A rehabilitation integrator needs a mobile base that drives in any direction and carries a robot arm, a two-finger hand and a camera. A person with little or no use of their hands runs it by radio from a console, to fetch and carry at work. The integrator fits each robot to one client's rooms and changes the hand to suit, so the tool mount must be a standard one.

It works indoors, on hard floors and hospital ramps, close to people and furniture. A touch must stop it. A power failure must leave the arm where it stands. A helper must be able to push the base clear, and to change the batteries without taking the arm off. A laptop and a corded hand control ride on board.

This is a premium product: function comes before cost. The maker is a small machine and sheet-metal shop. It can't pay for casting patterns or press tools, and one fitter builds each robot by hand.

| Need | Target or limit |
|---|---|
| Volume | 2 a year |
| Payload | 1 kg between the fingers, arm stretched out level |
| Object width | Up to 65 mm |
| Table reach | 350 mm in from the edge of a 750 mm table, gripping 50 mm above its top |
| Doorway | 700 mm clear, arm stowed |
| Ramp | 1 in 12 |
| Speed in clear corridors | At least 0.4 m/s |
| Speed among people | 0.15 m/s, and a touch must not turn into a hard push |
| Running time | 4 h at 250 W average, on a 24 V supply |
| Mass | At most 130 kg |
| Laptop | 220 × 282 mm footprint |
| Tool mount | ISO 9409-1-31.5-4-M5 |

---

**What the brief asks of the machine**

I plan for 110 kg. On a 1 in 12 ramp that pulls back with 90 N, and rolling at 2% adds 21 N. The arm's worst case is level and straight, with 1 kg in the fingers. The doorway and the table reach pull against each other: one wants a narrow base, the other wants the arm at its edge.

**Decisions**

1. **Three omnidirectional wheels.** Four wheels on a stiff frame need suspension, or one lifts on an uneven floor. Three always bear. They stand 240 mm from the centre, 120° apart.

2. **A lobed body.** One lobe is longer and carries the laptop. A round body around that lobe's bumper corners would be 844 mm across and miss the doorway. The lobed base is 680 mm wide when it drives along its long lobe, and 622 mm when it crabs about 25° off that line.

3. **The arm in the recess opposite the long lobe.** The shoulder stands 1,084 mm high and the grip reaches 406 + 210 = 616 mm. At 800 mm height that leaves √(616² − 284²) = 547 mm level. From the centre, the arm would first cross 301 mm of base, which leaves 246 mm: too little. In the recess it crosses 108 mm, which leaves 439 mm.
   - The arm stands outside the wheels' triangle, whose edge is 120 mm from the centre. The other 97 kg resist with 97 × 0.12 = 11.6 kg m. By estimate the arm and load tip with 14 × 0.146 + 1.7 = 3.7 kg m.

4. **Batteries low, wheel motors above them.** Two 12 V, 55 Ah lead-acid batteries (34.6 kg) lie on the floor plate. Motors at axle height would take their room, so they sit at 360 mm and drive down through 4:1 toothed belts. The batteries slide out through a door below the bumper.

5. **Plate frame.** A 10 mm floor plate and shelf, three 10 mm bulkheads and a 6 mm deck, all 6061-T6, carry the loads. The 2 mm 5052 panels and covers close the body.
   - Past the wheel and the brake a finger would reach the belt and its pulleys. So a 1.5 mm 5052 screen stands behind each wheel, from the shelf to the floor plate, and leaves 3 mm round the belt. The brake covers the screen's window for the motor, 6.5 mm away.
   - The fan draws through 6 mm slots in the shelf: in 11 mm slots a finger would meet the blades 20 mm up. A wire guard covers its top.

6. **Wheels with two sizes of roller.** Eight long and eight short rubber barrels take turns round a 280 mm wheel. Eight long ones alone would let the wheel drop about 4 mm between barrels; with the short ones it drops about 0.5 mm. With the arm stretched out over it, one wheel carries about 460 N by estimate. Its C45 stub axle then sees 460 N × 45 mm = 20.7 N m at its 20 mm section, or 26 MPa.

7. **A floating bumper.** Three 5052 bars form a ring on looped strips of 0.4 mm spring steel, at about 5 N/mm. Strip switches cover the bars, and a plunger switch in each recess senses a push on the bare splices.
   - Each wheel brake gives 5 × 4 / 0.14 = 143 N at the floor, and the three give at least 247 N together. From 0.15 m/s the base slows in 5 mm, and 40 ms of switching adds 6 mm.
   - The ring has 17 to 20 mm of travel. A stop from 0.5 m/s takes about 76 mm, so the controller holds 0.15 m/s among people.

8. **Motors behind the shoulder.** Shoulder and elbow motors lie at the rear of the upper arm, and a shaft drives the elbow. A 380 g motor at the elbow would add 0.38 × 9.81 × 0.203 = 0.8 N m at the shoulder. The wrist's three motors lie in the forearm.

9. **Hollow joints.** Two motor leads and four 3 mm looms run up the column, through the shoulder shaft (18 mm bore) and, for the looms, the elbow shaft (14 mm). The joints only twist them. PTFE liners keep the cores off the steel, and a slack loop lies in the upper arm.

**What each axis needs and gets**

| Axis | Needs | Drive gives, rated | Carried by |
|---|---|---|---|
| Wheel | 111 / 1.5 × 0.14 = 10.4 N m on the ramp | 15 N m (0.4 × 80 × 0.5 = 16) | Two 6204 |
| Waist | About 1.4 N m on the ramp, plus acceleration | 10 N m (0.041 × 315 × 0.78) | Two 6810, 65 mm apart |
| Shoulder | 7.1 + 4.7 × 9.81 × 0.203 + 0.4 = 16.9 N m | 20 N m (0.071 × 381 × 0.75) | Two 6806, 21 mm apart |
| Elbow | 7.1 N m, by estimate | 9.5 N m (0.041 × 318 × 0.75 = 9.8) | Two 6805 |
| Wrist roll | 2.8 N m | 5.5 N m | Two 6804 |
| Wrist bend | 2.8 N m, and 2.7 more at full flange torque | 5.5 N m | Two F686 |
| Flange | 1 × 9.81 × 0.028 = 0.3 N m | 1.2 N m | Two F688 |
| Fingers | 9.8 / (2 × 0.7) = 7 N a pad | About 20 N a pad | Racks in guides |

The shoulder's teeth carry 16.9 / 0.036 = 469 N on an 8 mm face. With a form factor of 3 that is 176 MPa, and 417 MPa at the drive's 40 N m peak, so I use hardened 42CrMo4. The sideways offset of the links loads each shoulder bearing with about 5.8 / 0.021 = 276 N.

**Making two a year**

- Plates are laser-cut and drilled in jigs. Panels, covers and wheel screens are laser-cut and folded.
- A lead would chafe on a bare cut edge. Where no grommet fits, the edge is rounded: to 1 mm on the cable windows of shelf, deck and bulkheads, and by hand behind the charging socket and in the foot, the arm plate, the links and the hand.
- The arm's links are milled from solid 6061-T6. Castings would need patterns that two a year can't repay.
- Joint shafts, hubs, column and motor cans are turned. Spur gears are hobbed and hardened.
- The 48 roller tyres and the grip pads come from simple two-part moulds.
- The junction box and belt guards are sintered nylon.

**Bought in**

- Gear motors, brakes, encoders, bearings, bevel gears, belts and pulleys.
- Batteries, amplifiers, computer, radio, video sender, contactors and switches.
- Force sensor, tilt sensor, camera, laptop and joystick.

**Wiring for a safe stop**

Two contactors in series feed the drives. Their second poles feed the brakes, so a coasting motor can't hold a brake off. Stop buttons, bumper and charging plug lie in loops that must stay live, and the computer must keep sending pulses. Every wheel and arm axis has a spring-applied brake. Three buttons lift the arm's brakes without the computer, and levers free the wheels.

**Order of assembly**

1. Fit the strap and rods to the floor plate.
2. Build each motor, screen, wheel and brake on its bulkhead, and screw the three down. Slide in the batteries.
3. Add the shelf, posts and electronics, then the deck and arm plate.
4. Fit door, panels, covers and bumper.
5. Build the arm on the bench, choosing the bevel shims by backlash with the lid on. Bolt it down by its foot.
6. Add mast, hand, camera, tray and laptop.

For service, the battery door and cleat come off and the arm stays.

**Check against the brief**

- Volume, 2 a year: met; no casting pattern or press tool is needed.
- Payload: met by calculation; the shoulder holds 16.9 of 20 N m.
- Object width: met, 75 mm against 65.
- Table reach: met, 439 mm against 350. The grip can't go below 1,084 − 616 = 468 mm, so the floor is out of reach.
- Doorway: met, 622 of 700 mm when crabbing with the arm folded over the deck. Driven along the long lobe it has only 10 mm a side.
- Ramp: met for drive torque, 10.4 of 15 N m. Stability is to be tested: nose down with the arm ahead, the slope takes 0.4 / 12 = 0.03 m of the 0.07 m before it tips.
- Corridor speed: met for drive speed, 210°/s on a 140 mm radius is 0.51 m/s against 0.4. A hard stop with the arm stretched ahead is to be tested. By estimate it lifts the rear wheel: 247 N on a centre of mass 0.4 m up makes 99 N m, against (11.6 − 3.7) × 9.81 = 77 N m. So the controller holds 0.15 m/s until the arm is folded back over the deck, and that pose needs the test too. Laid straight back, the arm leaves (11.6 − 2 + 1.7) × 9.81 = 111 N m against the 99; folded shorter it leaves less, so the pose must be worked out first. At 0.15 m/s with the arm ahead the wheel still lifts, but the motion can raise the centre of mass only 0.15² / (2 × 9.81) = 1.1 mm. With that centre 7.9 / 111 = 0.07 m behind the front wheels' line, tipping over takes √(0.4² + 0.07²) − 0.4 = 6 mm.
- Stop among people: missed by the arm, as a push on its links stops nothing. The base's stop is to be tested. On the level, the switch at a splice takes 5 mm and the stop 11 mm, so 16 of the ring's 17 mm are used, at about 5 × 16 = 80 N. The integrator must say if that is a hard push, and switching slower than 46 ms must lower the speed. Going down the ramp, gravity takes 90 of the brakes' 247 N. The stop then needs 14 mm, and the ring can reach its stops. So the controller reads a tilt sensor on the shelf and holds 0.1 m/s down a ramp, which takes 4 + 4 + 5 = 13 mm.
- Running time: to be tested. 1,000 Wh is 76% of the batteries' nominal 1,320 Wh. Lead-acid gives less when emptied in 4 h, so the maker's figure for that is needed.
- Mass: 110 of 130 kg by estimate; to be weighed.
- Laptop: met; the tray's pocket has 0.3 mm a side round 220 × 282 mm. The corded hand control has its holder.
- Tool mount: met, four M5 on a 31.5 mm circle, 20 mm pilot.
- Power failure: every arm brake drops in, but its torque isn't shown. The shoulder's must hold 16.9 / 381 = 0.044 N m at the motor.
- Pushing clear: the levers free the wheels. The push against the gear motors' drag must still be worked out.
- Radio console: radio and video sender are on board; the console isn't in the model yet.

Weak spots that stay open:

- A glancing bump can open two bumper loops. The robot then waits for a helper to push it clear. Whether the client may be left waiting is to be asked.
- The bend has no torque to spare while the flange gives its full torque. The controller must cap that; holding 1 kg adds only 0.3 × 36 / 16 = 0.7 N m.
- With the upper arm swung back to about 230°, counted up from level, it can meet a connector on the junction box. The controller must bar that pose, or the connector must move.
- The spur gears' centres can't be adjusted, so their bores' tolerance must be worked out from 0.06 mm of backlash.
- Only the bumper ring, the mast and the arm plate's edge stop the robot at a touch. A push on the arm's links stops nothing. Pressure-sensitive pads on the links and hand must open the stop loop. Still to be worked out are their shape round the joints, their leads, which must fit the hollow joints, and their weight, which must fit the shoulder's spare 3.1 N m. Among people the controller must also slow the arm until the pads can take up its stop: at the waist's 90°/s the grip, 616 mm out, runs on 39 mm in the 40 ms of switching alone.

The model that follows has neither these pads nor the slower arm yet. Both protect people, and so do the wheel screens, the fan's guard and the base's speed limits. So the first robot stays here until the pads and the slower arm are built in and all of these are tried.

design.py (build123d, millimetres) builds the pieces and their assembly, and ends with product, the parts list, where each made piece names the folder of its shop programs. Its other words: bodies: what moves as one, the first standing still; joins: how the copies of a body hold; joints: a tree, each at 0 in the pose drawn; stops: copies that meet at the end of a range; couples: gears, screws, belts and cables; rolls: how it runs on the floor; cables: drawn only; order: each copy with the way it comes from, and how far; show: about six seconds of the product at work; along: threaded on before the wire is fixed; yearly: how many are made in a year; spec: the ratings, loads, sizes and flows of such a product; drives: what moves each axis; tools: tool points with their payload. Part 1 of 6:

FILE: design.py
"""Mobile assistant robot: a three-wheeled omnidirectional base that carries a six-axis arm, a camera and a two-finger hand."""

import math
from collections import namedtuple
from functools import cache

from build123d import *


CUT = Mode.SUBTRACT
UP, DOWN, OUT, IN, LEFT, RIGHT = (0, 0, 1), (0, 0, -1), (1, 0, 0), (-1, 0, 0), (0, 1, 0), (0, -1, 0)
SIDES, THIRDS = (-1, 1), (0, 120, 240)
PITCH = {2: 0.4, 2.5: 0.45, 3: 0.5, 4: 0.7, 5: 0.8, 6: 1, 8: 1.25}
CLEARANCE = {2: 2.4, 2.5: 2.9, 3: 3.4, 4: 4.5, 5: 5.5, 6: 6.6, 8: 9}
SLIP, LEAD_IN = 0.04, 0.5  # play of a pilot or a bonded bore; chamfer
DOWEL_FIT, TIGHT, TURNED_FIT, CAP_FIT = 0.01, 0.02, 0.04, 0.08  # interference: pins; ground and fine-bored seats; turned seats; large ones in aluminium
CUP_FIT = 0.03  # a drawn-cup needle bearing's seat in aluminium, R6
SLOT_PLAY, SLOT_TRAVEL = 0.02, 1  # of a dowel in its slot: across, and along
EDGE_BREAK = 0.3  # on the cut edges that a hand meets; drawn only where no cutter or tumbler makes it
CABLE_EDGE = 1  # radius on the plates' windows that leads pass without a grommet
PRY_GROOVE = 3, 1.2  # depth and width, under the rim of a pressed cap

# ---- Body. A lobe's x points outward along its wheel's axle.
REAR_LOBE = 330  # the long lobe, opposite the arm
LOBE_HALF, SHEET, PLATE = 150, 2, 10
FRAME_HALF = LOBE_HALF - SHEET
PANEL_EDGE, PANEL_LOW, PANEL_BEND, PANEL_CORNER, SEAM = 226, 32, 12, 10, 0.5
LONG_FACE, SHORT_FACE, COVER_CORNER = 364, 284, 25
FACES = (LONG_FACE, SHORT_FACE, SHORT_FACE)
DECK_Z, DECK_T = 750, 6
FLOOR_Z, SHELF_Z = 36, 415  # undersides
FLOOR_TOP, SHELF_TOP, DECK_LOW = FLOOR_Z + PLATE, SHELF_Z + PLATE, DECK_Z - DECK_T
FLOOR_REACH, TONGUE_HALF, TONGUE_BACK, SHELF_WINDOW = 186, 95, 45, 80
BAR, POST_X, RAIL_FROM, RAIL_SCREW_X = 20, 215, 100, (124, 156)
BAR_Y, RAIL_Z = FRAME_HALF - BAR / 2, DECK_LOW - BAR / 2
ROW_X, POST_SCREW_Z, BULKHEAD_SCREW_Z = (112, 143, 174), (452, 464, 548, 638, 728), 228
ROW_Z = (FLOOR_Z + PLATE / 2, SHELF_Z + PLATE / 2, RAIL_Z)
BULKHEAD_X, BULKHEAD_SCREW_Y, BULKHEAD_FOOT_Y = ROW_X[2], (-100, 0, 100), (-55, 0, 55)
BULKHEAD_IN, BULKHEAD_OUT = BULKHEAD_X - PLATE / 2, BULKHEAD_X + PLATE / 2
FLANGE_HALF, LOW_FLANGE, TOP_FLANGE, COVER_SCREW_Y, LOW_SCREW, TOP_SCREW = 110, 70, 28, 70, 57, 18
LAMP_Z, LAMP_D, LED_D, SHORT_LED_Y, LONG_LED_Y, LONG_LED_Z = 724, 16, 5, (52, 71, 90, 109), (-30, -10, 10, 30), 730
STOP_X, STOP_Z, STOP_D, ISOLATOR_Z = 295, 699, 22, 600
JACK_Z, CORD_AT, VENT_X, VENT_Z = 182, (114, 670), 137, (520, 548)

# ---- Wheels: eight long and eight short rollers, turn about
WHEEL_R, WHEEL_X, ROLLER_PAIRS = 140, 240, 8
Roller = namedtuple("Roller", "circle length core pin pin_length")
BIG, SMALL = Roller(111, 44, 40, 6, 55), Roller(127, 26, 14, 4, 35)
THRUST, ROLLER_PLAY = 0.5, 0.3  # the core stands proud of its tyre; end play
SPIDER_T, SPIDER_R, HUB_SEAT, HUB_BOLT_R, RIM_SCREW_R = 10, 134, 60, 40, 102
AXLE_FLANGE, AXLE_BOLT_R, AXLE_BEARING_X, AXLE_END = 7, 26, (195, 248), 272
HUB_X, HUB_FLANGE_X, HUB_END = 191, 209, 266
BELT_PITCH, BELT_W, BELT_X, WHEEL_TEETH, MOTOR_TEETH = 5, 15, 200, 80, 20  # HTD 5M
MOTOR_Z, MOTOR_BOLT, MOTOR_SPIGOT, BELT_TAKE_UP, BRAKE_X = 360, 36, 40, 6, 214
GUARD_X, GUARD_WALL, GUARD_GAPS, GUARD_SCREW_Z = 208, 3, (4, 2.5, 5), (230, 305)  # gaps: to belt, wheel pulley and motor pulley
SCREEN_X, SCREEN_T, SCREEN_HALF, SCREEN_GAP = 206, 1.5, 138, 4.8  # gap: to the pulleys' rims, and so 3 to the belt; the batteries and the push switches pass its sides
SCREEN_SCREW_AT = [(s * y, z) for y, z in ((62, 72), (58, 398)) for s in SIDES]
# With the door and the cleat off, the batteries slide straight out from under their padded strap.
BATTERY, STRAP_Y, STRAP_T, STRAP_PAD, CLEAT_HALF, CLEAT_TRAVEL = (277, 106, 222), 114, 6, 3, 80, 5  # front-terminal 55 Ah
DOOR_TOP, DOOR_NOTCH_Y, DOOR_SCREW_Z, DOOR_TONGUE = 272, 70, 301, (16, 307)  # tongue: width, top
BATTERY_X = BULKHEAD_IN - 0.1 - BATTERY[0] / 2
CLEAT_X = BATTERY_X - BATTERY[0] / 2 - 0.1 - BAR / 2

# ---- Bumper
BUMPER_Z, BUMPER_T, BUMPER_H, BUMPER_BEND = 283, 6, 25, 24
BUMPER_FACE, BUMPER_RECESS, BUMPER_KINK_X, BUMPER_TAIL = 286, 290, 250, (386, 155)
SPLICE, SPLICE_SCREW_Y = (104, 22, 4), (-36, -14, 14, 36)
SPRING_T, SPRING_R, SPRING_FOOT, SPRING_SCREW_X, CLAMP_T = 0.4, 38, (102, 128), (109, 121), 4
SPRING_FREE = -4  # each loop is rolled so many degrees short, and so lies pressed on its panel
REST_X, REST_REACH, REST_T, REST_PLAY, REST_SCREW_X = (184, 200, 220), (30, 17), 6, 0.3, (191, 213)
BUMPER_TRAVEL, PRONG_X, PRONG_W, PRONG_BASE = 17, 150, 12, 18  # the stops' prongs: gap to each panel's leg, and where they meet it
SWITCH_X, SWITCH_D, BUMPER_LEAD_AT = 195, 8, (140, BUMPER_Z + 26)
STRIP_T, STRIP_H, STRIP_START, STRIP_LEAD_Y = 8, 22, 53, 62

# ---- Laptop and hand unit
TRAY_X, TRAY_HALF, TRAY_T, TRAY_POCKET = (130, 363), 148, 15, 3
LAPTOP_X, LAPTOP_HALF, LAPTOP_H, LID_HINGE, LID, LID_TILT = (136, 356), 141, 32, (176, 50), (20, 270, 162), 31
HOLDER_X, HOLDER_Z, HOLDER, UNIT, JOYSTICK_Z = 176, 647, (70, 35, 136, 4), (74, 142, 24), 34

# ---- Electronics on the shelf: length, width, height, lobe, x, y
Module = namedtuple("Module", "length width height lobe x y")
AMPLIFIER, COMPUTER, CONVERTER = Module(113, 76, 26, 0, 138, -84), Module(112, 146, 130, 0, 140, 38), Module(104, 54, 40, 1, 140, -10)
CONTACTORS, FUSE_BLOCK = [Module(46, 42, 58, 2, x, 20) for x in (165, 100)], Module(90, 34, 34, 2, 140, -24)
RADIO, VIDEO = Module(56, 44, 100, 0, 252, -69), Module(56, 44, 70, 0, 252, 69)
ARM_TERMINALS, DRIVE_FUSES, BRAKE_TERMINALS = Module(30, 56, 20, 1.5, 69, -8), Module(30, 56, 22, 2.5, 69, -8), Module(30, 44, 20, 0.5, 69, 0)  # between two lobes
CHARGE_FUSE, TILT_SENSOR = Module(30, 20, 20, 0, 160, 126), Module(30, 20, 20, 1, 160, 126)
FAN_X, FAN, FAN_BOLT, EAR = 251, 80, 35.75, 8
FAN_WIRE, FAN_RINGS = 1.6, (22, 29, 36)  # the guard's wire, and its rings' radii
SERVO_BOARD, STOP_BOARD, BOARD_T, BOARD_INSET, STANDOFF, SERVO_BOARDS = (100, 90), (120, 90), 1.6, 5, 30, 4
SERVO_AT, STOP_AT = (145, 72), (140, 94)
SERVO_PLUG_Y, BRAKE_PLUG = (-29, -12, 12, 29), (-8, -38)
*LOOP_PLUGS, SUPPLY_PLUG, RAIL_PLUG = [(-53, y) for y in (28, 17, 6, -5, -16, -27)]  # on the stop board; the loop: three stop buttons and the charging socket
BUMPER_PLUGS, PUSH_PLUGS = ([(x + beside_it, 38) for x in (-39, -5, 29)] for beside_it in (0, 15))
RESET_PLUGS, CONTACTOR_PLUGS, STATUS_PLUG, EDGE_PLUG = [(-42, -38), (-27, -38)], [(-10, -38), (9, -38)], (35, -38), (47, 8)

ARM_X, ARM_PLATE_T, ARM_PLATE_TAIL = 266, 12, -150
FOOT_Z, FOOT_HALF, FOOT_BOLT, FOOT_FLANGE_H, FOOT_H, FOOT_R = DECK_Z + ARM_PLATE_T, 88, 76, 30, 50, 86
FOOT_CEILING, FOOT_ROOM, SLEEVE_D, SLEEVE_TOP, SLEEVE_BOLT_R = 38, 128, 80, 104, 46  # over the foot's base
COLUMN_D, COLUMN_BORE, SHOULDER_H, NECK_H, PLUG = 74, 68, 322, 40, 18
SHOULDER_D, SHOULDER_BACK, SHOULDER_ROOM = 84, -42, 58
WAIST_TEETH, SHOULDER_TEETH, JOINT_TEETH, PINION_TEETH, WAIST_MOTOR_ANGLE = 119, 72, 60, 17, 225  # module 1
WAIST_RANGE, SHOULDER_RANGE, ELBOW_RANGE, OVERRUN = (-154, 154), (-67, 247), (-146, 146), 2  # the hard stops lie so far beyond the controller's limits
STOP_PIN, WAIST_STOP_R, SHOULDER_STOP_R, ELBOW_STOP_R = (5, 10), 46, 29, 26
CAN_D, WAIST_CAN, ARM_CAN, TIE_ROD_R = 46, 102, 76, 19.2
ARM_MOTOR_D, ARM_MOTOR_BOLT_R, MOTOR_PILOT, ARM_SHAFT, MOTOR_SOCKET_R = 32, 13, (20, 2), (6, 4, 21), 18.3  # shaft: diameter, start of its flat, length
WAIST_MOTOR_L, SHOULDER_MOTOR_L, ELBOW_MOTOR_L, WAIST_MOTOR_Z = 100, 115, 100, 45
BOX_X, BOX_Y, BOX_H, SOCKET_Y, DUCT_X, DUCT_DEPTH = (-136, -90), (-88, 16), 88, (-64, -16), -113, 9
ANTENNA_AT, ANTENNA_L, MAST_X, MAST_LOW, MAST, MAST_STRIP = (75, 58), 165, 80, 420, (20, 45), (25, 4)
EDGE, EDGE_Y, RELEASE_D, RELEASE_Z = (12, 20), (-84, 70), 12, (16, 36, 56)  # the mast's safety edge; the brakes' release buttons
UPPER_ARM, FOREARM, FLANGE_X = 203, 203, 56
UPPER_Y, UPPER_T, UPPER_LID = 71, 52, 8  # middle plane, thickness, cover
UPPER_REAR, UPPER_HALF, UPPER_KNEE, ELBOW_R, UPPER_WALL, MOTOR_OFFSET = -44, 52, 150, 38, 6, 26
FORE_Y, FORE_T, FORE_LID, LINK_GAP = 126, 54, 6, 2
FORE_REAR, FORE_BULGE, FORE_HALF, FORE_KNEE, FORE_FRONT, FORE_TIP = -58, 12, 44, -10, 145, 30
SHAFT_BOLT_R, CHANNEL, KEY = 19.5, 10, (8, 7, 10, 4)  # key: DIN 6885 width, height, length, depth in the shaft
Bevels = namedtuple("Bevels", "module pinion gear face")
FINE, WRIST_TEETH, GRIP_TEETH = 0.8, 41, 18  # module and teeth
SHOULDER_BEVELS, ELBOW_BEVELS, BEND_BEVELS, FLANGE_BEVELS = Bevels(1, 20, 40, 7), Bevels(FINE, 18, 36, 4.5), Bevels(1, 20, 40, 4.5), Bevels(FINE, 16, 36, 5)
BLOCK_X, BLOCK_BOLT, MOTOR_PLATE_X, WRIST_MOTOR_ANGLE, WRIST_MOTOR_BOLT_R = 124, (10.5, 14), 84, 59, 8.5
WRIST_MOTOR_D, WRIST_MOTOR_L, FLANGE_MOTOR_L, WRIST_PILOT, WRIST_SHAFT = 22, 103, 87, 10, 5
CARTRIDGE_X, CARTRIDGE_D, CARTRIDGE_FLANGE, ROLL_GEAR_X, BEND_GEAR_X, WRIST_GEAR_W = 122, 36, 6, 113, 104, 7
FORK_BACK, FORK_THROAT, FORK_HALF, FORK_CHEEK, FORK_R = -50, -27.5, 25, 6, 22  # the yoke meets the throat at 123 degrees, which is the bend's hard stop
YOKE_HALF, YOKE_CHEEK, YOKE_R, YOKE_TAPER_X, NOSE_X = 18.5, 5, 11, (23.5, 33.5), (22, 46)
TOOL_BOLT_R, SENSOR_D, PALM_X, PALM_T = 15.75, 44, 73, 6  # tool flange to ISO 9409-1-31.5-4-M5
HAND_X, HAND_HALF, HAND_BOLT, HAND_LID_T, RACK_T, RACK_TOP = (79, 105), (28, 40), (21, 33), 3, 6, 24
FINGER_T, FINGER_HALF, FINGER_KNEE, FINGER_BEND, FINGER_TIP, FINGER_BOLT_Z = 10, 7, 176, 40, 52, (15, 21)
OPENING, FULL_OPENING, RACK_L, RACK_PIN_Y = 44, 75, 58, -5
PAD_T, PAD_L, TIP_CAP, TOE_IN = 1.5, 28, 6, 0.3  # the pads toe in by as many degrees as the fingers splay under load
BRACKET_X, BRACKET_T, BRACKET_W, BRACKET_SCREW_X = (-136, -22), 3, 30, (-46, -30)
CAMERA_X, CAMERA, CAMERA_LIFT, LENS_D, LENS_L, CLIP_X = -122, (64, 40, 46), 12, 46, 54, (12, 72)
WAIST_ANGLE, UPPER_ANGLE, ELBOW_ANGLE, BEND_ANGLE = 70, 37.5, -67, -10

# Ball bearings: bore, outside, width
B6204, B6810, B6806, B6805, B6804, B6700 = (20, 47, 14), (50, 65, 7), (30, 42, 7), (25, 37, 7), (20, 32, 7), (10, 15, 4)
B698, B688, B686, B626, HK1210 = (8, 19, 6), (8, 16, 5), (6, 13, 5), (6, 19, 6), (12, 16, 10)  # the last is a needle bearing
F688, F686, RING_FLANGE = (*B688, 18), (*B686, 15), 1.1  # the same with a flange, and its thickness
KM4, KM9 = (20, 26, 32, 6, 4, 2), (45, 56, 65, 10, 6, 2.5)  # DIN 981 locknuts: thread, face, outside, height, width and depth of the slots
SHIM, THICK_SHIM, WAVE_GAP, WAVE_PRESS = 0.3, 0.5, 0.6, 0.2  # shims as drawn, each chosen in steps of 0.02; a wave washer's room, and how far it is drawn into what it presses
LEAD_HOLE, CORD_HOLE = 5, 10  # for grommets


# ---------------------------------------------------------------- Sketches and features

def polar(r, angle):
    return r * math.cos(math.radians(angle)), r * math.sin(math.radians(angle))


def ring_of(r, count, first=0):
    return [polar(r, first + 360 * k / count) for k in range(count)]


def square_of(a, b):
    return [(i * a, j * b) for i in SIDES for j in SIDES]


def turned(p, angle):
    """A point or corner, turned about z."""
    c, s = polar(1, angle)
    return (p[0] * c - p[1] * s, p[0] * s + p[1] * c, *p[2:])


def outline(corners):
    """A polygon; a corner (x, y, r) is rounded."""
    with BuildSketch() as sketch:
        Polygon(*[c[:2] for c in corners], align=None)
        for x, y, r in (c for c in corners if len(c) == 3):
            fillet(sketch.vertices().sort_by_distance((x, y, 0))[0], r)
    return sketch.sketch


def rect(x0, x1, y0, y1, r=0):
    return outline([(x, y, r) if r else (x, y) for x, y in ((x0, y0), (x1, y0), (x1, y1), (x0, y1))])


def disc(d, *centres):
    with BuildSketch() as sketch:
        with Locations(*centres or [(0, 0)]):
            Circle(d / 2)
    return sketch.sketch


def slot(length, width, x=0, y=0, angle=0):
    with BuildSketch() as sketch:
        with Locations((x, y)):
            SlotOverall(length, width, rotation=angle)
    return sketch.sketch


def hexagon(flats):
    return outline(ring_of(flats / math.sqrt(3), 6))


FLAT = 0.8  # a drive flat touches a circle of this share of the shaft's diameter


def flatted(d, play=0):
    """A shaft's section with its drive flat, or with play the D bore that fits it."""
    with BuildSketch() as sketch:
        Circle((d + play) / 2)
        add(rect((FLAT * d + play) / 2, d, -d, d), mode=CUT)
    return sketch.sketch


SQUARE = 0.8  # a drive square's flats are this share of the shaft's diameter apart


def squared(d, play=0):
    """A shaft's section at its drive square, or with play the bore that fits it."""
    half = (SQUARE * d + play) / 2
    return disc(d + play) & rect(-half, half, -half, half)


def beside(path, by):
    """The path moved to its left; a corner's radius follows."""
    points = [Vector(*p[:2]) for p in path]
    normals = [Vector(0, 0, 1).cross(b - a).normalized() for a, b in zip(points, points[1:])]
    moved = []
    for p, corner, a, b in zip(points, path, [normals[0], *normals], [*normals, normals[-1]]):
        q = p + (a + b) * (by / (1 + a.dot(b)))
        moved.append((q.X, q.Y, *[r - math.copysign(1, a.cross(b).Z) * by for r in corner[2:]]))
    return moved


def band(path, t):
    """The section of a bent strip, about its middle line."""
    return outline(beside(path, -t / 2) + beside(path, t / 2)[::-1])


def along_x(sketch, x0, x1, mode=Mode.ADD):
    """Extrudes a sketch in (y, z)."""
    extrude(Plane.YZ.offset(x0) * sketch, x1 - x0, dir=OUT, mode=mode)


def along_y(sketch, y0, y1, mode=Mode.ADD):
    """Extrudes a sketch in (x, z)."""
    extrude(Plane.XZ.offset(-y0) * sketch, y1 - y0, dir=LEFT, mode=mode)


def along_z(sketch, z0, z1, mode=Mode.ADD):
    """Extrudes a sketch in (x, y)."""
    extrude(Plane.XY.offset(z0) * sketch, z1 - z0, dir=UP, mode=mode)


def spin(corners, place=Location(), mode=Mode.ADD):
    """Revolves a half section in (r, z) about the z of a place."""
    revolve(place * (Plane.XZ * outline(corners)), Axis(place.position, Plane(place).z_dir), mode=mode)


def axis_at(point, z, x=None):
    """A place whose z points along z."""
    return Plane(origin=point, z_dir=z, x_dir=x or (OUT if abs(z[0]) < 1e-6 else UP)).location


# A turned piece: where it starts, and its steps (diameter, to z) outside and inside. A bore of 0 is solid.
Turned = namedtuple("Turned", "start outer inner chamfer", defaults=((), LEAD_IN))


def flank(shape, inside=False):
    """One side of a turned piece as (r, z), with a chamfer on each free edge."""
    steps, way, z, line = (shape.inner if inside else shape.outer), (-1 if inside else 1), shape.start, []
    steps = steps or [(0, shape.outer[-1][1])]
    for k, (d, end) in enumerate(steps):
        for near, at, inward in ((k - 1, z, 1), (k + 1, end, -1)):
            drop = way * (d - steps[near][0]) / 2 if 0 <= near < len(steps) else math.inf
            c = min(shape.chamfer, abs(end - z) / 3) if d and drop > 1.5 * shape.chamfer else 0
            line += ([(d / 2 - way * c, at), (d / 2, at + inward * c)] if c else [(d / 2, at)])[::inward]
        z = end
    return line


def lathe(shape):
    spin(flank(shape) + flank(shape, inside=True)[::-1])


# A hole from its mouth. kind: clear, tapped or reamed; head: the countersink's diameter, or (diameter, depth) of a counterbore.
Hole = namedtuple("Hole", "at along d depth kind through head", defaults=("clear", True, None))


def clear(at, along, size, depth, sunk=False):
    return Hole(at, along, CLEARANCE[size], depth, head=2.24 * size if sunk else None)  # ISO 10642 head


def tapped(at, along, size, depth, through=False):
    return Hole(at, along, size, depth, "tapped", through)


def reamed(at, along, d, depth, through=True):
    return Hole(at, along, d, depth, "reamed", through)


def pilot(hole):
    """Diameter and depth of the drilling that comes first."""
    d = {"tapped": round((hole.d - PITCH.get(hole.d, 0)) * 20) / 20, "reamed": round((hole.d - 0.2) * 20) / 20, "clear": hole.d}[hole.kind]
    return d, hole.depth + (0 if hole.through else {"tapped": 2 * PITCH.get(hole.d, 0), "reamed": 1, "clear": 0}[hole.kind])


def drill(holes):
    tools = []
    for hole in holes:
        r, (d, deep) = hole.d / 2, pilot(hole)
        if isinstance(hole.head, tuple):
            mouth = [(hole.head[0] / 2, 0), (hole.head[0] / 2, hole.head[1]), (r, hole.head[1])]
        else:
            mouth = [(hole.head / 2, 0), (r, hole.head / 2 - r)] if hole.head else [(r, 0)]
        step = [(d / 2, hole.depth), (d / 2, deep)] if deep > hole.depth else []
        section = [(0, 0), *mouth, (r, hole.depth), *step, (0, deep + (0 if hole.through else 0.3 * d))]
        tools.append(axis_at(hole.at, hole.along) * hole_solid(tuple(section)))
    add(tools, mode=CUT)


@cache
def hole_solid(section):
    with BuildPart() as solid:
        spin(section)
    return solid.part


def dowel_slot(pair):
    """Of two dowels' holes the first places the piece. The second clocks it, and is a slot that points at the first, so that their distance may scatter."""
    first, second = pair
    plane = Plane(origin=second.at, x_dir=Vector(first.at) - Vector(second.at), z_dir=second.along)
    extrude(plane * slot(second.d + SLOT_TRAVEL, second.d + SLOT_PLAY), second.depth, dir=second.along, mode=CUT)


# A bearing seat or pilot bore from its mouth: steps of (diameter, to depth), with a lead-in
Seat = namedtuple("Seat", "at along steps")


def bore(seats):
    for seat in seats:
        r, tops = seat.steps[0][0] / 2, [LEAD_IN, *[deep for _, deep in seat.steps]]
        wall = [p for (d, deep), top in zip(seat.steps, tops) for p in ((d / 2, top), (d / 2, deep))]
        spin([(0, 0), (r + LEAD_IN, 0), *wall, (0, tops[-1])], axis_at(seat.at, seat.along), CUT)


def tooth(module, teeth, backlash, steps=2):
    """One flank as (radius, half angle): its root, then its involute in even steps to the tip."""
    r = module * teeth / 2
    base, root, tip = r * math.cos(math.radians(20)), r - 1.25 * module, r + module

    def half(at):
        roll = math.acos(min(base / at, 1))
        return math.degrees((math.pi * module / 2 - backlash) / (2 * r) + 0.0149 - math.tan(roll) + roll)

    start = max(base, root)
    return [(at, half(at)) for at in (root, *[start + (tip - start) * k / steps for k in range(steps + 1)])]


BACKLASH, BEVEL_BACKLASH = 0.03, 0.02  # by which each tooth is thinned


def spur(module, teeth):
    """An involute gear's outline, with a tooth on x."""
    root, start, middle, tip = tooth(module, teeth, BACKLASH)
    with BuildLine(mode=Mode.PRIVATE) as one:
        for s in SIDES:
            ThreePointArc(*[polar(r, s * h) for r, h in (start, middle, tip)])
            if start[0] > root[0]:
                Line(polar(root[0], s * root[1]), polar(start[0], s * start[1]))
        Line(polar(tip[0], -tip[1]), polar(tip[0], tip[1]))
        Line(polar(root[0], root[1]), polar(root[0], 360 / teeth - root[1]))
    return Face(Wire([edge.rotate(Axis.Z, 360 * k / teeth) for k in range(teeth) for edge in one.edges()]))


def meshed(teeth, phase, mate, toward):
    """The turn of a mate that lies toward an angle from a gear standing at phase."""
    return toward + 180 + 180 / mate - (phase - toward) * teeth / mate


def keyway(d):
    return rect(0, d / 2 + KEY[1] - KEY[3] + 0.6, -KEY[0] / 2, KEY[0] / 2, 0.6)


def key_pocket(z):
    """In (z, y); longer than its square-ended key by the cutter's corners."""
    return rect(z - KEY[2] / 2 - 1.6, z + KEY[2] / 2 + 1.6, -KEY[0] / 2, KEY[0] / 2, 1.6)


def key_seat(d, z):
    along_x(Rot(0, 0, 90) * key_pocket(z), d / 2 - KEY[3], d, CUT)


def ring_d(bearing):
    """The inner ring's outside: the largest shoulder that a shaft may have."""
    return round(bearing[0] + 0.32 * (bearing[1] - bearing[0]) - 0.15, 1)


# ---------------------------------------------------------------- Frames

LOBES = [Rot(0, 0, REAR_LOBE + a) for a in THIRDS]
RECESSES = [Rot(0, 0, REAR_LOBE - 60 + a) for a in THIRDS]  # the service recess, the far one, the arm's
BODY = LOBES[0]
AXLES = [lobe * axis_at((0, 0, WHEEL_R), OUT, LEFT) for lobe in LOBES]  # z outward along the axle, y up
DRIVES = [axle * Pos(0, MOTOR_Z - WHEEL_R, 0) for axle in AXLES]
WHEELS = [axle * Pos(0, 0, WHEEL_X) for axle in AXLES]
FOOT = RECESSES[2] * Pos(ARM_X, 0, FOOT_Z)
WAIST = FOOT * Rot(0, 0, WAIST_ANGLE)
SHOULDER = WAIST * Pos(0, 0, SHOULDER_H)
UPPER = SHOULDER * Pos(0, UPPER_Y, 0) * Rot(0, -UPPER_ANGLE, 0)  # x along the link, y along its joints
FORE = UPPER * Pos(UPPER_ARM, FORE_Y - UPPER_Y, 0) * Rot(0, -ELBOW_ANGLE, 0)
WRIST = FORE * Pos(FOREARM, 0, 0)
TOOL = WRIST * Rot(0, -BEND_ANGLE, 0)
ON_X = axis_at((0, 0, 0), OUT, LEFT)  # lays a turned piece along x


def point(frame, *p):
    return [round(v, 3) for v in (frame * Pos(*p)).position]


def way(frame, d):
    return [round(v, 6) for v in (frame * Pos(*d)).position - frame.position]


def heads(frames, holes, lift=0):
    """The places of the screws that go into holes: on the mouth, or lift above it."""
    return [frame * axis_at(h.at, h.along) * Pos(0, 0, h.head[1] if isinstance(h.head, tuple) else -lift) * Rot(180, 0, 0) for frame in frames for h in holes]


def nuts(frames, holes, grip):
    return [frame * axis_at(h.at, h.along) * Pos(0, 0, grip) for frame in frames for h in holes]


def all_round(holes, angles=THIRDS):
    return [h._replace(at=turned(h.at, a), along=turned(h.along, a)) for a in angles for h in holes]


# ---------------------------------------------------------------- Frame and covers

def star(ends, half, notch):
    """Three lobes; ends gives each lobe's corners on its left side, going outward."""
    root = (half / math.sqrt(3), -half, notch)
    return outline([turned(c, a) for a, end in zip(THIRDS, ends) for c in (root, *[(x, -y, *r) for x, y, *r in end], *end[::-1])])


def edge_row(z):
    return [tapped((x, s * FRAME_HALF, z), (0, -s, 0), 4, 9.5) for x in ROW_X for s in SIDES]


FLOOR_SCREWS = [clear((BULKHEAD_X, y, FLOOR_Z), UP, 5, PLATE, sunk=True) for y in BULKHEAD_FOOT_Y]
STRAP_RODS = [tapped((BATTERY_X, s * STRAP_Y, FLOOR_Z), UP, 6, PLATE, through=True) for s in SIDES]
CLEAT_SCREWS = [clear((CLEAT_X, s * (CLEAT_HALF - 15), FLOOR_TOP + BAR), DOWN, 5, BAR) for s in SIDES]
FLOOR_HOLES = all_round(edge_row(ROW_Z[0]) + FLOOR_SCREWS) + STRAP_RODS + [tapped((*h.at[:2], FLOOR_TOP), DOWN, 5, PLATE, through=True) for h in CLEAT_SCREWS]


def make_floor_plate():
    with BuildPart() as plate:
        along_z(star([[(FLOOR_REACH, FRAME_HALF, 2)]] * 3, FRAME_HALF, 10), FLOOR_Z, FLOOR_TOP)
        drill(FLOOR_HOLES)
    return plate.part


MOTOR_SLOTS = [Hole((BULKHEAD_OUT, y, MOTOR_Z + z), IN, d, PLATE) for d, spots in ((MOTOR_SPIGOT + 0.1, [(0, 0)]), (CLEARANCE[5], square_of(MOTOR_BOLT, MOTOR_BOLT))) for y, z in spots]


def bulkhead_holes(door):
    return [
        reamed((BULKHEAD_OUT, 0, WHEEL_R), IN, B6204[0], PLATE),
        *[tapped((BULKHEAD_OUT, y, WHEEL_R + z), IN, 6, PLATE, through=True) for y, z in ring_of(AXLE_BOLT_R, 4, 45)],
        *[tapped((BULKHEAD_OUT, 0, z), IN, 4, PLATE, through=True) for z in GUARD_SCREW_Z],
        *[tapped((BULKHEAD_OUT, *p), IN, 4, PLATE, through=True) for p in SCREEN_SCREW_AT],
        *[tapped((BULKHEAD_X, y, z), along, 5, 12) for row, z, along in ((BULKHEAD_FOOT_Y, FLOOR_TOP, UP), (BULKHEAD_SCREW_Y, SHELF_Z, DOWN)) for y in row],
        *[tapped((BULKHEAD_X, s * FRAME_HALF, DOOR_SCREW_Z if door and s > 0 else BULKHEAD_SCREW_Z), (0, -s, 0), 4, 9.5) for s in SIDES],
    ]


def make_wheel_wall(door):
    """Carries a wheel and its motor, which slides up its slots to tension the belt; door: its left side is cut away for the batteries."""
    with BuildPart() as plate:
        along_x(rect(-FRAME_HALF, FRAME_HALF, FLOOR_TOP, SHELF_Z), BULKHEAD_IN, BULKHEAD_OUT)
        for h in MOTOR_SLOTS:
            along_x(slot(h.d + BELT_TAKE_UP, h.d, *h.at[1:], 90), BULKHEAD_IN, BULKHEAD_OUT, CUT)
        for s in SIDES:
            along_x(slot(100, 60, s * 95, 340, 90), BULKHEAD_IN, BULKHEAD_OUT, CUT)  # cable window
            if door and s > 0:
                along_x(rect(DOOR_NOTCH_Y, 2 * FRAME_HALF, 0, DOOR_TOP + 4, 10), BULKHEAD_IN, BULKHEAD_OUT, CUT)
            else:
                along_x(slot(80, 60, s * 95, 110, 90), BULKHEAD_IN, BULKHEAD_OUT, CUT)
                along_x(slot(70, 26, s * FRAME_HALF, JACK_Z), BULKHEAD_IN, BULKHEAD_OUT, CUT)  # room for the charging socket
        fillet(plate.edges().filter_by(lambda edge: abs(abs(edge.center().Y) - 95) < 31 and abs(edge.center().Z - 340) < 51 and not math.isclose(edge.length, PLATE, abs_tol=0.01)), CABLE_EDGE)  # the cable windows' rims
        drill(bulkhead_holes(door))
    return plate.part


def make_bulkhead():
    return make_wheel_wall(door=False)


def make_door_bulkhead():
    return make_wheel_wall(door=True)


def module_place(m, lobe=None):
    return BODY * Rot(0, 0, THIRDS[1] * (m.lobe if lobe is None else lobe)) * Pos(m.x, m.y, SHELF_TOP)


def shelf_taps(lobe, centre, spots, size):
    return all_round([tapped((centre[0] + x, centre[1] + y, SHELF_TOP), DOWN, size, PLATE, through=True) for x, y in spots], [THIRDS[1] * lobe])


def board_spots(size):
    return square_of(size[0] / 2 - BOARD_INSET, size[1] / 2 - BOARD_INSET)


MODULES = [*[AMPLIFIER._replace(lobe=k) for k in range(3)], COMPUTER, CONVERTER, *CONTACTORS, FUSE_BLOCK, RADIO, VIDEO, ARM_TERMINALS, DRIVE_FUSES, BRAKE_TERMINALS, CHARGE_FUSE, TILT_SENSOR]
MODULE_TAPS = [h for m in MODULES for h in shelf_taps(m.lobe, (m.x, m.y), [(s * (m.length + EAR) / 2, 0) for s in SIDES], 4)]
FAN_TAPS = shelf_taps(0, (FAN_X, 0), square_of(FAN_BOLT, FAN_BOLT), 4)
SERVO_TAPS, STOP_TAPS = shelf_taps(1, SERVO_AT, board_spots(SERVO_BOARD), 3), shelf_taps(2, STOP_AT, board_spots(STOP_BOARD), 3)
SHELF_SCREWS = [clear((BULKHEAD_X, y, SHELF_TOP), DOWN, 5, PLATE, sunk=True) for y in BULKHEAD_SCREW_Y]
POST_FEET = [clear((POST_X, s * BAR_Y, SHELF_Z), UP, 5, PLATE) for s in SIDES]
LOW_COVER_SCREWS = [h for a, face in zip(THIRDS, FACES) for h in all_round([clear((face - LOW_SCREW, s * COVER_SCREW_Y, SHELF_Z), UP, 4, PLATE) for s in SIDES], [a])]
SHELF_HOLES = all_round(edge_row(ROW_Z[1]) + SHELF_SCREWS + POST_FEET) + LOW_COVER_SCREWS + MODULE_TAPS + FAN_TAPS + SERVO_TAPS + STOP_TAPS


def make_shelf():
    ends = [[(PANEL_EDGE, FRAME_HALF, 2), (PANEL_EDGE, TONGUE_HALF, 5), (face - TONGUE_BACK, TONGUE_HALF, 5)] for face in FACES]
    with BuildPart() as plate:
        along_z(star(ends, FRAME_HALF, 10), SHELF_Z, SHELF_TOP)
        along_z(disc(SHELF_WINDOW), SHELF_Z, SHELF_TOP, CUT)
        fillet(plate.edges().filter_by(lambda edge: math.isclose(edge.length, math.pi * SHELF_WINDOW, abs_tol=0.01)), CABLE_EDGE)
        for y, length in ((-30, 36), (-20, 60), (-10, 70), (0, 74), (10, 70), (20, 60), (30, 36)):  # too narrow for a finger
            along_z(slot(length, 6, FAN_X, y), SHELF_Z, SHELF_TOP, CUT)
        drill(SHELF_HOLES)
    return plate.part


POST_HOLES = [tapped((0, 0, SHELF_TOP), UP, 5, 12), tapped((0, 0, DECK_LOW), DOWN, 5, 11), *[tapped((0, BAR / 2, z), RIGHT, 4, BAR, through=True) for z in POST_SCREW_Z]]
RAIL_HOLES = [*[tapped((x, 0, BAR / 2), DOWN, 5, BAR, through=True) for x in RAIL_SCREW_X], *[tapped((x, BAR / 2, 0), RIGHT, 4, BAR, through=True) for x in ROW_X]]
RAIL_TO = POST_X - BAR / 2 - 1


def make_post():
    with BuildPart() as post:
        along_z(rect(-BAR / 2, BAR / 2, -BAR / 2, BAR / 2), SHELF_TOP, DECK_LOW)
        drill(POST_HOLES)
    return post.part


def make_rail():
    with BuildPart() as rail:
        along_x(rect(-BAR / 2, BAR / 2, -BAR / 2, BAR / 2), RAIL_FROM, RAIL_TO)
        drill(RAIL_HOLES)
    return rail.part


def on_deck(x, y, z=DECK_Z):
    """A point of the arm's foot, in the deck's coordinates."""
    return -ARM_X - x, -y, z


RAIL_TOPS = all_round([clear((x, s * BAR_Y, DECK_Z), DOWN, 5, DECK_T, sunk=True) for x in RAIL_SCREW_X for s in SIDES])
ARM_RAIL_TOPS = [h._replace(head=None) for h in RAIL_TOPS if h.at[0] < -RAIL_FROM * 1.5]  # these two rails lie under the arm
DECK_SCREWS = [h for h in RAIL_TOPS if h._replace(head=None) not in ARM_RAIL_TOPS] + all_round([clear((POST_X, s * BAR_Y, DECK_Z), DOWN, 5, DECK_T, sunk=True) for s in SIDES])
TOP_COVER_SCREWS = [h for a, face in zip(THIRDS, FACES) for h in all_round([clear((face - TOP_SCREW, s * COVER_SCREW_Y, DECK_Z), DOWN, 4, DECK_T, sunk=True) for s in SIDES], [a])]
TAIL_SCREW_AT = [(-124, -28), (-124, -70)]
TRAY_SCREW_AT = [(x, s * 100) for x in (170, 310) for s in SIDES]
DUCT_D, LAPTOP_LEADS_AT = 22, [(112, 60), (112, 40)]
DECK_HOLES = DECK_SCREWS + ARM_RAIL_TOPS + TOP_COVER_SCREWS + [tapped(p, DOWN, 5, DECK_T, through=True) for p in [*[on_deck(*p) for p in TAIL_SCREW_AT], *[(*p, DECK_Z) for p in TRAY_SCREW_AT]]]


def make_deck():
    with BuildPart() as deck:
        along_z(star([[(face, LOBE_HALF, COVER_CORNER)] for face in FACES], LOBE_HALF, PANEL_BEND), DECK_LOW, DECK_Z)
        along_z(disc(DUCT_D, on_deck(DUCT_X, 0)[:2]), DECK_LOW, DECK_Z, CUT)  # the arm's cables
        fillet(deck.edges().filter_by(lambda edge: math.isclose(edge.length, math.pi * DUCT_D, abs_tol=0.01)), CABLE_EDGE)
        along_z(disc(CORD_HOLE, *LAPTOP_LEADS_AT), DECK_LOW, DECK_Z, CUT)  # the laptop's supply and data leads
        drill(DECK_HOLES)
    return deck.part


def on_leg(s, x, z, lift=0):
    """A point on a recess panel's face, by the x of the lobe on side s."""
    return turned((x, -s * (LOBE_HALF + lift), z), s * 60)


def leg_hole(s, x, z, d):
    return Hole(on_leg(s, x, z), turned((0, s, 0), s * 60), d, SHEET)


def legs(recesses, z):
    """A place on each leg of these panels, with x along the leg and z out of it."""
    return [recess * axis_at(on_leg(s, 0, z), turned((0, -s, 0), s * 60), turned(OUT, s * 60)) for recess in recesses for s in SIDES]


PANEL_PATH = [on_leg(-1, PANEL_EDGE, 0, -SHEET / 2)[:2], ((LOBE_HALF - SHEET / 2) / math.sin(math.radians(60)), 0, PANEL_BEND + SHEET / 2), on_leg(1, PANEL_EDGE, 0, -SHEET / 2)[:2]]
PANEL_TOP = DECK_LOW - SEAM
PANEL_SCREWS = [leg_hole(s, x, z, CLEARANCE[4]) for s in SIDES for x, z in [*[(x, z) for z in ROW_Z for x in ROW_X], *[(POST_X, z) for z in POST_SCREW_Z], (BULKHEAD_X, BULKHEAD_SCREW_Z)]]
REST_Z = [BUMPER_Z + s * (BUMPER_H / 2 + REST_PLAY + REST_T / 2) for s in SIDES]  # under and over the bumper's springs
SPRING_FEET = [leg_hole(s, x, BUMPER_Z, CLEARANCE[4]) for s in SIDES for x in SPRING_SCREW_X]
LOW_REST_FEET, HIGH_REST_FEET = ([leg_hole(s, x, z, CLEARANCE[3]) for s in SIDES for x in REST_SCREW_X] for z in REST_Z)
BUMPER_LEAD, PUSH_SWITCH = leg_hole(1, *BUMPER_LEAD_AT, LEAD_HOLE), leg_hole(1, SWITCH_X, BUMPER_Z, SWITCH_D)
ARM_STOP, EDGE_LEAD = leg_hole(-1, ROW_X[2], STOP_Z, STOP_D), leg_hole(1, ROW_X[1], STOP_Z, LEAD_HOLE)
HOLDER_SCREWS = [leg_hole(1, HOLDER_X, HOLDER_Z + s * 50, CLEARANCE[4]) for s in SIDES]
JACK, CORD_GLAND = leg_hole(-1, BULKHEAD_X, JACK_Z, 12), leg_hole(1, *CORD_AT, CORD_HOLE)
PANEL_HOLES = [*PANEL_SCREWS, *SPRING_FEET, *LOW_REST_FEET, BUMPER_LEAD, PUSH_SWITCH]
SERVICE_HOLES = [*PANEL_HOLES, *HOLDER_SCREWS, JACK, CORD_GLAND]
VENTS, VENT = [leg_hole(-1, VENT_X, z, 5) for z in VENT_Z], (30, 5)


def low_corners(sheet):
    return sheet.edges().group_by(Axis.Z)[0].sort_by(SortBy.LENGTH)[:2]


def break_edges(sheet):
    """Takes the sharpness off a folded sheet's rim, on both of its sides."""
    rim = sheet.faces().filter_by(lambda face: 2 * face.area / face.outer_wire().length < SHEET)
    chamfer(rim.edges().filter_by(lambda edge: not math.isclose(edge.length, SHEET, abs_tol=0.01)), EDGE_BREAK)


def make_panel():
    with BuildPart() as panel:
        along_z(band(PANEL_PATH, SHEET), PANEL_LOW, PANEL_TOP)
        fillet(low_corners(panel), PANEL_CORNER)
        break_edges(panel)
        drill(PANEL_HOLES)
    return panel.part


ARM_PANEL_SCREWS = [h for h in PANEL_SCREWS if h.at[2] > DOOR_TOP]
ARM_PANEL_HOLES = [*ARM_PANEL_SCREWS, *SPRING_FEET, *HIGH_REST_FEET, BUMPER_LEAD, PUSH_SWITCH, ARM_STOP, EDGE_LEAD]
DOOR_SCREWS = [leg_hole(s, x, z, CLEARANCE[4]) for s in SIDES for x, z in [*[(x, ROW_Z[0]) for x in ROW_X], (BULKHEAD_X, DOOR_SCREW_Z)]]
DOOR_HOLES, TONGUE_GAP = DOOR_SCREWS + LOW_REST_FEET, 1.5


def tongues(gap):
    """Where the door's two tongues reach up past the bumper to their screws."""
    half = DOOR_TONGUE[0] / 2 + gap
    return [band([on_leg(s, BULKHEAD_X + k * half, 0, -SHEET / 2)[:2] for k in SIDES], SHEET + gap) for s in SIDES]


def make_arm_panel():
    with BuildPart() as panel:
        along_z(band(PANEL_PATH, SHEET), DOOR_TOP + SEAM, PANEL_TOP)
        for notch in tongues(TONGUE_GAP):
            along_z(notch, DOOR_TOP, DOOR_TONGUE[1] + SEAM, CUT)
        break_edges(panel)
        drill(ARM_PANEL_HOLES)
    return panel.part


def make_battery_door():
    with BuildPart() as door:
        along_z(band(PANEL_PATH, SHEET), PANEL_LOW, DOOR_TOP)
        fillet(low_corners(door), PANEL_CORNER)
        for tongue in tongues(0):
            along_z(tongue, DOOR_TOP, DOOR_TONGUE[1])
        break_edges(door)
        drill(DOOR_HOLES)
    return door.part


def make_service_panel():
    with BuildPart() as panel:
        along_z(band(PANEL_PATH, SHEET), PANEL_LOW, PANEL_TOP)
        fillet(low_corners(panel), PANEL_CORNER)
        for vent in VENTS:
            extrude(axis_at(vent.at, vent.along) * slot(*VENT, angle=90), SHEET, dir=vent.along, mode=CUT)
        break_edges(panel)
        drill(SERVICE_HOLES)
    return panel.part


COVER_LOW, RELIEF, CLINCH_D = SHELF_TOP + 2 * SHEET, (2, 6), 5.4
LAMPS = [Hole((SHORT_FACE, 0, LAMP_Z), IN, LAMP_D, SHEET)]
SHORT_LEDS = [Hole((SHORT_FACE, y, LAMP_Z), IN, LED_D, SHEET) for y in SHORT_LED_Y]
LONG_LEDS = [Hole((LONG_FACE, y, LONG_LED_Z), IN, LED_D, SHEET) for y in LONG_LED_Y]
STOPS = [Hole((STOP_X, s * LOBE_HALF, STOP_Z), (0, -s, 0), STOP_D, SHEET) for s in SIDES]
ISOLATORS = [Hole((STOP_X, LOBE_HALF, ISOLATOR_Z), RIGHT, STOP_D, SHEET)]


def cover_path(face):
    x, y, r = face - SHEET / 2, LOBE_HALF - SHEET / 2, COVER_CORNER - SHEET / 2
    return [(PANEL_EDGE + SEAM, -y), (x, -y, r), (x, y, r), (PANEL_EDGE + SEAM, y)]


def clinch_holes(face):
    return [Hole((face - back, s * COVER_SCREW_Y, z), along, CLINCH_D, SHEET) for back, z, along in ((LOW_SCREW, SHELF_TOP, UP), (TOP_SCREW, DECK_LOW, DOWN)) for s in SIDES]


def make_cover(face, holes):
    """Wraps a lobe; its two flanges, lie on the shelf and under the deck."""
    x, low, high, r = face - SHEET / 2, SHELF_TOP + SHEET / 2, DECK_LOW - SHEET / 2, 1.5 * SHEET
    with BuildPart() as flanges:
        along_y(band([(face - LOW_FLANGE, low), (x, low, r), (x, high, r), (face - TOP_FLANGE, high)], SHEET), -FLANGE_HALF, FLANGE_HALF)
        break_edges(flanges)
    with BuildPart() as cover:
        along_z(band(cover_path(face), SHEET), COVER_LOW, PANEL_TOP)
        break_edges(cover)
        along_x(rect(-FLANGE_HALF - RELIEF[0], FLANGE_HALF + RELIEF[0], DECK_LOW - RELIEF[1], DECK_LOW), face - SHEET, face, CUT)
        add(flanges.part)
        drill(holes + clinch_holes(face))
    return cover.part


def make_short_cover():
    return make_cover(SHORT_FACE, LAMPS + SHORT_LEDS)


def make_long_cover():
    return make_cover(LONG_FACE, LONG_LEDS + STOPS + ISOLATORS)


BATTERY_TOP, STRAP_ROD_L, STRAP_NUT = FLOOR_TOP + BATTERY[2], 255, (6, 10, 5.2)
ROD_HOSE = 2 * (STRAP_Y - BATTERY[1]), 6, 214  # a soft sleeve on each rod takes up the batteries' scatter in width
STRAP_HOLES = [clear((0, s * STRAP_Y, STRAP_T), DOWN, 6, STRAP_T) for s in SIDES]


def make_battery_strap():
    with BuildPart() as strap:
        along_z(rect(-15, 15, -STRAP_Y - 12, STRAP_Y + 12, 5), 0, STRAP_T)
        drill(STRAP_HOLES)
    return strap.part

def make_battery_cleat():
    with BuildPart() as cleat:
        along_y(rect(CLEAT_X - BAR / 2, CLEAT_X + BAR / 2, FLOOR_TOP, FLOOR_TOP + BAR), -CLEAT_HALF, CLEAT_HALF)
        for h in CLEAT_SCREWS:
            along_z(slot(h.d + CLEAT_TRAVEL, h.d, *h.at[:2]), FLOOR_TOP, FLOOR_TOP + BAR, CUT)
    return cleat.part


# ---------------------------------------------------------------- Wheels

AXLE_NUT_X, HUB_BORE = AXLE_BEARING_X[1] + B6204[2], B6204[1] - TIGHT
STUB_AXLE = Turned(BULKHEAD_IN + 1, [(B6204[0] - SLIP, BULKHEAD_OUT), (68, BULKHEAD_OUT + AXLE_FLANGE), (ring_d(B6204), AXLE_BEARING_X[0]), (B6204[0], AXLE_NUT_X - 1.5), (18.5, AXLE_NUT_X + 0.5), (KM4[0], AXLE_END)])
AXLE_THREAD = (KM4[0], 1, AXLE_END, AXLE_NUT_X + 0.5)
AXLE_SCREWS = [clear((x, y, BULKHEAD_OUT + AXLE_FLANGE), DOWN, 6, AXLE_FLANGE) for x, y in ring_of(AXLE_BOLT_R, 4, 45)]
AXLE_SPACER = Turned(AXLE_BEARING_X[0] + B6204[2], [(26, AXLE_BEARING_X[1])], [(20.2, AXLE_BEARING_X[1])])
HUB = Turned(HUB_X, [(HUB_SEAT - SLIP, HUB_FLANGE_X), (96, WHEEL_X - SPIDER_T), (HUB_SEAT - SLIP, HUB_END)], [(HUB_BORE, AXLE_BEARING_X[0] + B6204[2]), (42, AXLE_BEARING_X[1]), (HUB_BORE, HUB_END)])
HUB_HOLES = [clear((x, y, WHEEL_X - SPIDER_T), DOWN, 6, WHEEL_X - SPIDER_T - HUB_FLANGE_X) for x, y in ring_of(HUB_BOLT_R, 4, 45)]
HUB_CAP = Turned(AXLE_NUT_X, [(HUB_BORE + CAP_FIT, HUB_END), (HUB_SEAT - 2 * PRY_GROOVE[0], HUB_END + PRY_GROOVE[1]), (HUB_SEAT, AXLE_END + 3)], [(42, AXLE_END + 1), (0, AXLE_END + 3)], 0.8)


def make_turned(shape, holes=()):
    with BuildPart() as piece:
        lathe(shape)
        if holes:
            drill(holes)
    return piece.part


def make_stub_axle():
    return make_turned(STUB_AXLE, AXLE_SCREWS)


def make_axle_spacer():
    return make_turned(AXLE_SPACER)


def make_hub():
    return make_turned(HUB, HUB_HOLES)


def make_hub_cap():
    return make_turned(HUB_CAP)


def pulley_r(teeth):
    return teeth * BELT_PITCH / (2 * math.pi) - 0.57


def belt_run():
    """The two pulleys' radii, their distance, and the slant of the belt."""
    big, small, centres = pulley_r(WHEEL_TEETH), pulley_r(MOTOR_TEETH), MOTOR_Z - WHEEL_R
    return big, small, centres, math.degrees(math.asin((big - small) / centres))


GUARD_SCREWS = [Hole((0, z - WHEEL_R, GUARD_X), DOWN, CLEARANCE[4], GUARD_X - BULKHEAD_OUT, head=(8, 20)) for z in GUARD_SCREW_Z]


def guard_outline(inset):
    big, small, centres, angle = belt_run()
    to_belt, to_big, to_small = (gap + inset for gap in GUARD_GAPS)
    (x0, y0), (x1, y1) = polar(big - to_belt, angle), polar(small - to_belt, angle)
    with BuildSketch() as sketch:
        add(outline([(-x0, y0), (x0, y0), (x1, centres + y1), (-x1, centres + y1)]))
        add([disc(2 * (big + to_big)), disc(2 * (small + to_small), (0, centres))], mode=CUT)
        fillet(sketch.vertices(), 1.5)
    return sketch.sketch


def make_nip_guard():
    """Fills the belt's loop, so that no finger is drawn onto a pulley; the belt comes off over it."""
    with BuildPart() as guard:
        along_z(guard_outline(0), BULKHEAD_OUT, GUARD_X)
        along_z(guard_outline(GUARD_WALL) - disc(14, *[h.at[:2] for h in GUARD_SCREWS]), BULKHEAD_OUT, GUARD_X - GUARD_WALL, CUT)
        drill(GUARD_SCREWS)
    return guard.part


SCREEN_SCREWS = [clear((SCREEN_X + SCREEN_T, *p), IN, 4, SCREEN_T) for p in SCREEN_SCREW_AT]
SCREEN_LEAD = Hole((SCREEN_X + SCREEN_T, -90, MOTOR_Z), IN, LEAD_HOLE, SCREEN_T)  # the brake's


def make_wheel_screen():
    """Keeps fingers off the belt and its pulleys; its foot closes the gap to the floor plate, below the batteries' way out."""
    x, low = SCREEN_X + SCREEN_T / 2, FLOOR_TOP - SEAM - SCREEN_T / 2
    with BuildPart() as screen:
        along_y(band([(FLOOR_REACH + 1, low), (x, low, 1.5 * SCREEN_T), (x, SHELF_Z - 1)], SCREEN_T), -SCREEN_HALF, SCREEN_HALF)
        along_x(Pos(0, WHEEL_R) * belt_loop(SCREEN_GAP), SCREEN_X, SCREEN_X + SCREEN_T, CUT)
        along_x(rect(-43.5, 43.5, MOTOR_Z - 46, MOTOR_Z + 46, 4), SCREEN_X, SCREEN_X + SCREEN_T, CUT)  # room for the brake's spacers, behind the brake
        drill([*SCREEN_SCREWS, SCREEN_LEAD])
    return screen.part


ROLLER_ANGLES = {roller: [first + 360 * k / ROLLER_PAIRS for k in range(ROLLER_PAIRS)] for roller, first in ((BIG, 0), (SMALL, 180 / ROLLER_PAIRS))}
PIN_PLAY, PIN_CORNER = 0.06, 1


def roller_places(roller):
    return [wheel * Rot(0, 0, a) * axis_at((roller.circle, 0, 0), LEFT) for wheel in WHEELS for a in ROLLER_ANGLES[roller]]


def spider_holes(outer):
    rim = [polar(RIM_SCREW_R, a) for a in ROLLER_ANGLES[SMALL]]
    return [clear((*p, -SPIDER_T), UP, 6, SPIDER_T) for p in ring_of(HUB_BOLT_R, 4, 45)] + [clear((*p, -SPIDER_T), UP, 5, SPIDER_T) if outer else tapped((*p, -SPIDER_T), UP, 5, SPIDER_T, through=True) for p in rim]


SPIDER_SEATS = [Seat((0, 0, 0), DOWN, [(HUB_SEAT, SPIDER_T)])]


def pin_pocket(roller):
    r, half = (roller.pin + PIN_PLAY) / 2, roller.pin_length / 2 + 0.5
    return rect(roller.circle - r, roller.circle + r, -half, half, PIN_CORNER + 0.05)


def make_spider(outer):
    """Two of these, face to face, shut the roller pins into their pockets; a screw beside each short roller makes them bear as one."""
    with BuildPart() as spider:
        with BuildSketch():
            Circle(SPIDER_R)
            for roller, angles in ROLLER_ANGLES.items():
                half = roller.length / 2 + THRUST + ROLLER_PLAY
                window = rect(2 * roller.circle - WHEEL_R - 2.5, 2 * WHEEL_R, -half, half, 3.5)
                add([Rot(0, 0, a) * window for a in angles], mode=CUT)
        extrude(amount=-SPIDER_T)
        for roller, angles in ROLLER_ANGLES.items():
            extrude([(Rot(0, 0, a) * pin_pocket(roller)).face() for a in angles], (roller.pin + PIN_PLAY) / 2, dir=DOWN, mode=CUT)
        bore(SPIDER_SEATS)
        drill(spider_holes(outer))
    return spider.part


def make_inner_spider():
    return make_spider(outer=False)


def make_outer_spider():
    return make_spider(outer=True)


def core_shape(roller):
    half = roller.length / 2
    return Turned(-half - THRUST, [(roller.pin + 5, -half), (roller.core, half), (roller.pin + 5, half + THRUST)], [(roller.pin + 0.15, half + THRUST)], 0.3)


def make_big_core():
    return make_turned(core_shape(BIG))


def make_small_core():
    return make_turned(core_shape(SMALL))


def make_tyre(roller):
    """A barrel whose crown lies on the wheel's circle."""
    half, inside = roller.length / 2, roller.core / 2 + 0.02
    end = math.sqrt(WHEEL_R**2 - half**2) - roller.circle
    with BuildPart() as tyre:
        with BuildSketch(Plane.XZ) as section:
            with BuildLine():
                ThreePointArc((end, -half), (WHEEL_R - roller.circle, 0), (end, half))
                Polyline((end, half), (inside, half), (inside, -half), (end, -half))
            make_face()
            fillet(section.vertices().group_by(Axis.X)[-1], 1.5)
        revolve(axis=Axis.Z)
    return tyre.part


def make_big_tyre():
    return make_tyre(BIG)


def make_small_tyre():
    return make_tyre(SMALL)


# ---------------------------------------------------------------- Bumper

def on_recess_line(x):
    """Where the bumper's run across the recess on a lobe's left has this x."""
    return x, (BUMPER_RECESS - x / 2) / math.sin(math.radians(60))


def bumper_path(corners, start=SEAM):
    half = [turned((BUMPER_RECESS, -start), 60), *[(*c, BUMPER_BEND) for c in corners]]
    return [(x, -y, *r) for x, y, *r in half] + half[::-1]


FRONT_CORNERS, REAR_CORNERS = [on_recess_line(BUMPER_FACE)], [on_recess_line(BUMPER_KINK_X), BUMPER_TAIL]
FRONT_BUMPER, REAR_BUMPER = bumper_path(FRONT_CORNERS), bumper_path(REAR_CORNERS)
BUMPER_OUT, BUMPER_IN = BUMPER_RECESS + BUMPER_T / 2, BUMPER_RECESS - BUMPER_T / 2
BUMPER_HOLES = [h for y in SPLICE_SCREW_Y for h in all_round([clear((BUMPER_OUT, y, 0), IN, 4, BUMPER_T)], [60 if y < 0 else -60])]
SPLICE_HOLES = [clear((BUMPER_OUT + SPLICE[2], y, 0), IN, 4, SPLICE[2]) for y in SPLICE_SCREW_Y]
SPRING_X = BUMPER_IN - SPRING_T / 2
SPRING_HALF = [on_leg(-1, SPRING_FOOT[0], 0, SPRING_T / 2)[:2], (SPRING_X, 2 * LOBE_HALF + SPRING_T - SPRING_X * math.tan(math.radians(60)), SPRING_R)]
SPRING_PATH = SPRING_HALF + [(x, -y, *r) for x, y, *r in SPRING_HALF[::-1]]
SPRING_HOLES = [leg_hole(s, x, 0, CLEARANCE[4])._replace(at=on_leg(s, x, 0, SPRING_T)) for s in SIDES for x in SPRING_SCREW_X] + [clear((BUMPER_IN, y, 0), IN, 4, SPRING_T) for y in SPLICE_SCREW_Y]
CLAMP_HOLES = [tapped((x, 0, SPRING_T), UP, 4, CLAMP_T, through=True) for x in SPRING_SCREW_X]
REST_HOLES = [tapped((x, 0, 0), UP, 3, 9) for x in REST_SCREW_X]
SPLICE_IN, PRONG_TIP = BUMPER_IN - SPRING_T - SPLICE[2], on_leg(1, PRONG_X, 0, SPRING_T + BUMPER_TRAVEL + PRONG_W / 2)[:2]
BUMPER_STOP_HOLES = [tapped((SPLICE_IN, y, 0), IN, 4, 12) for y in SPLICE_SCREW_Y]
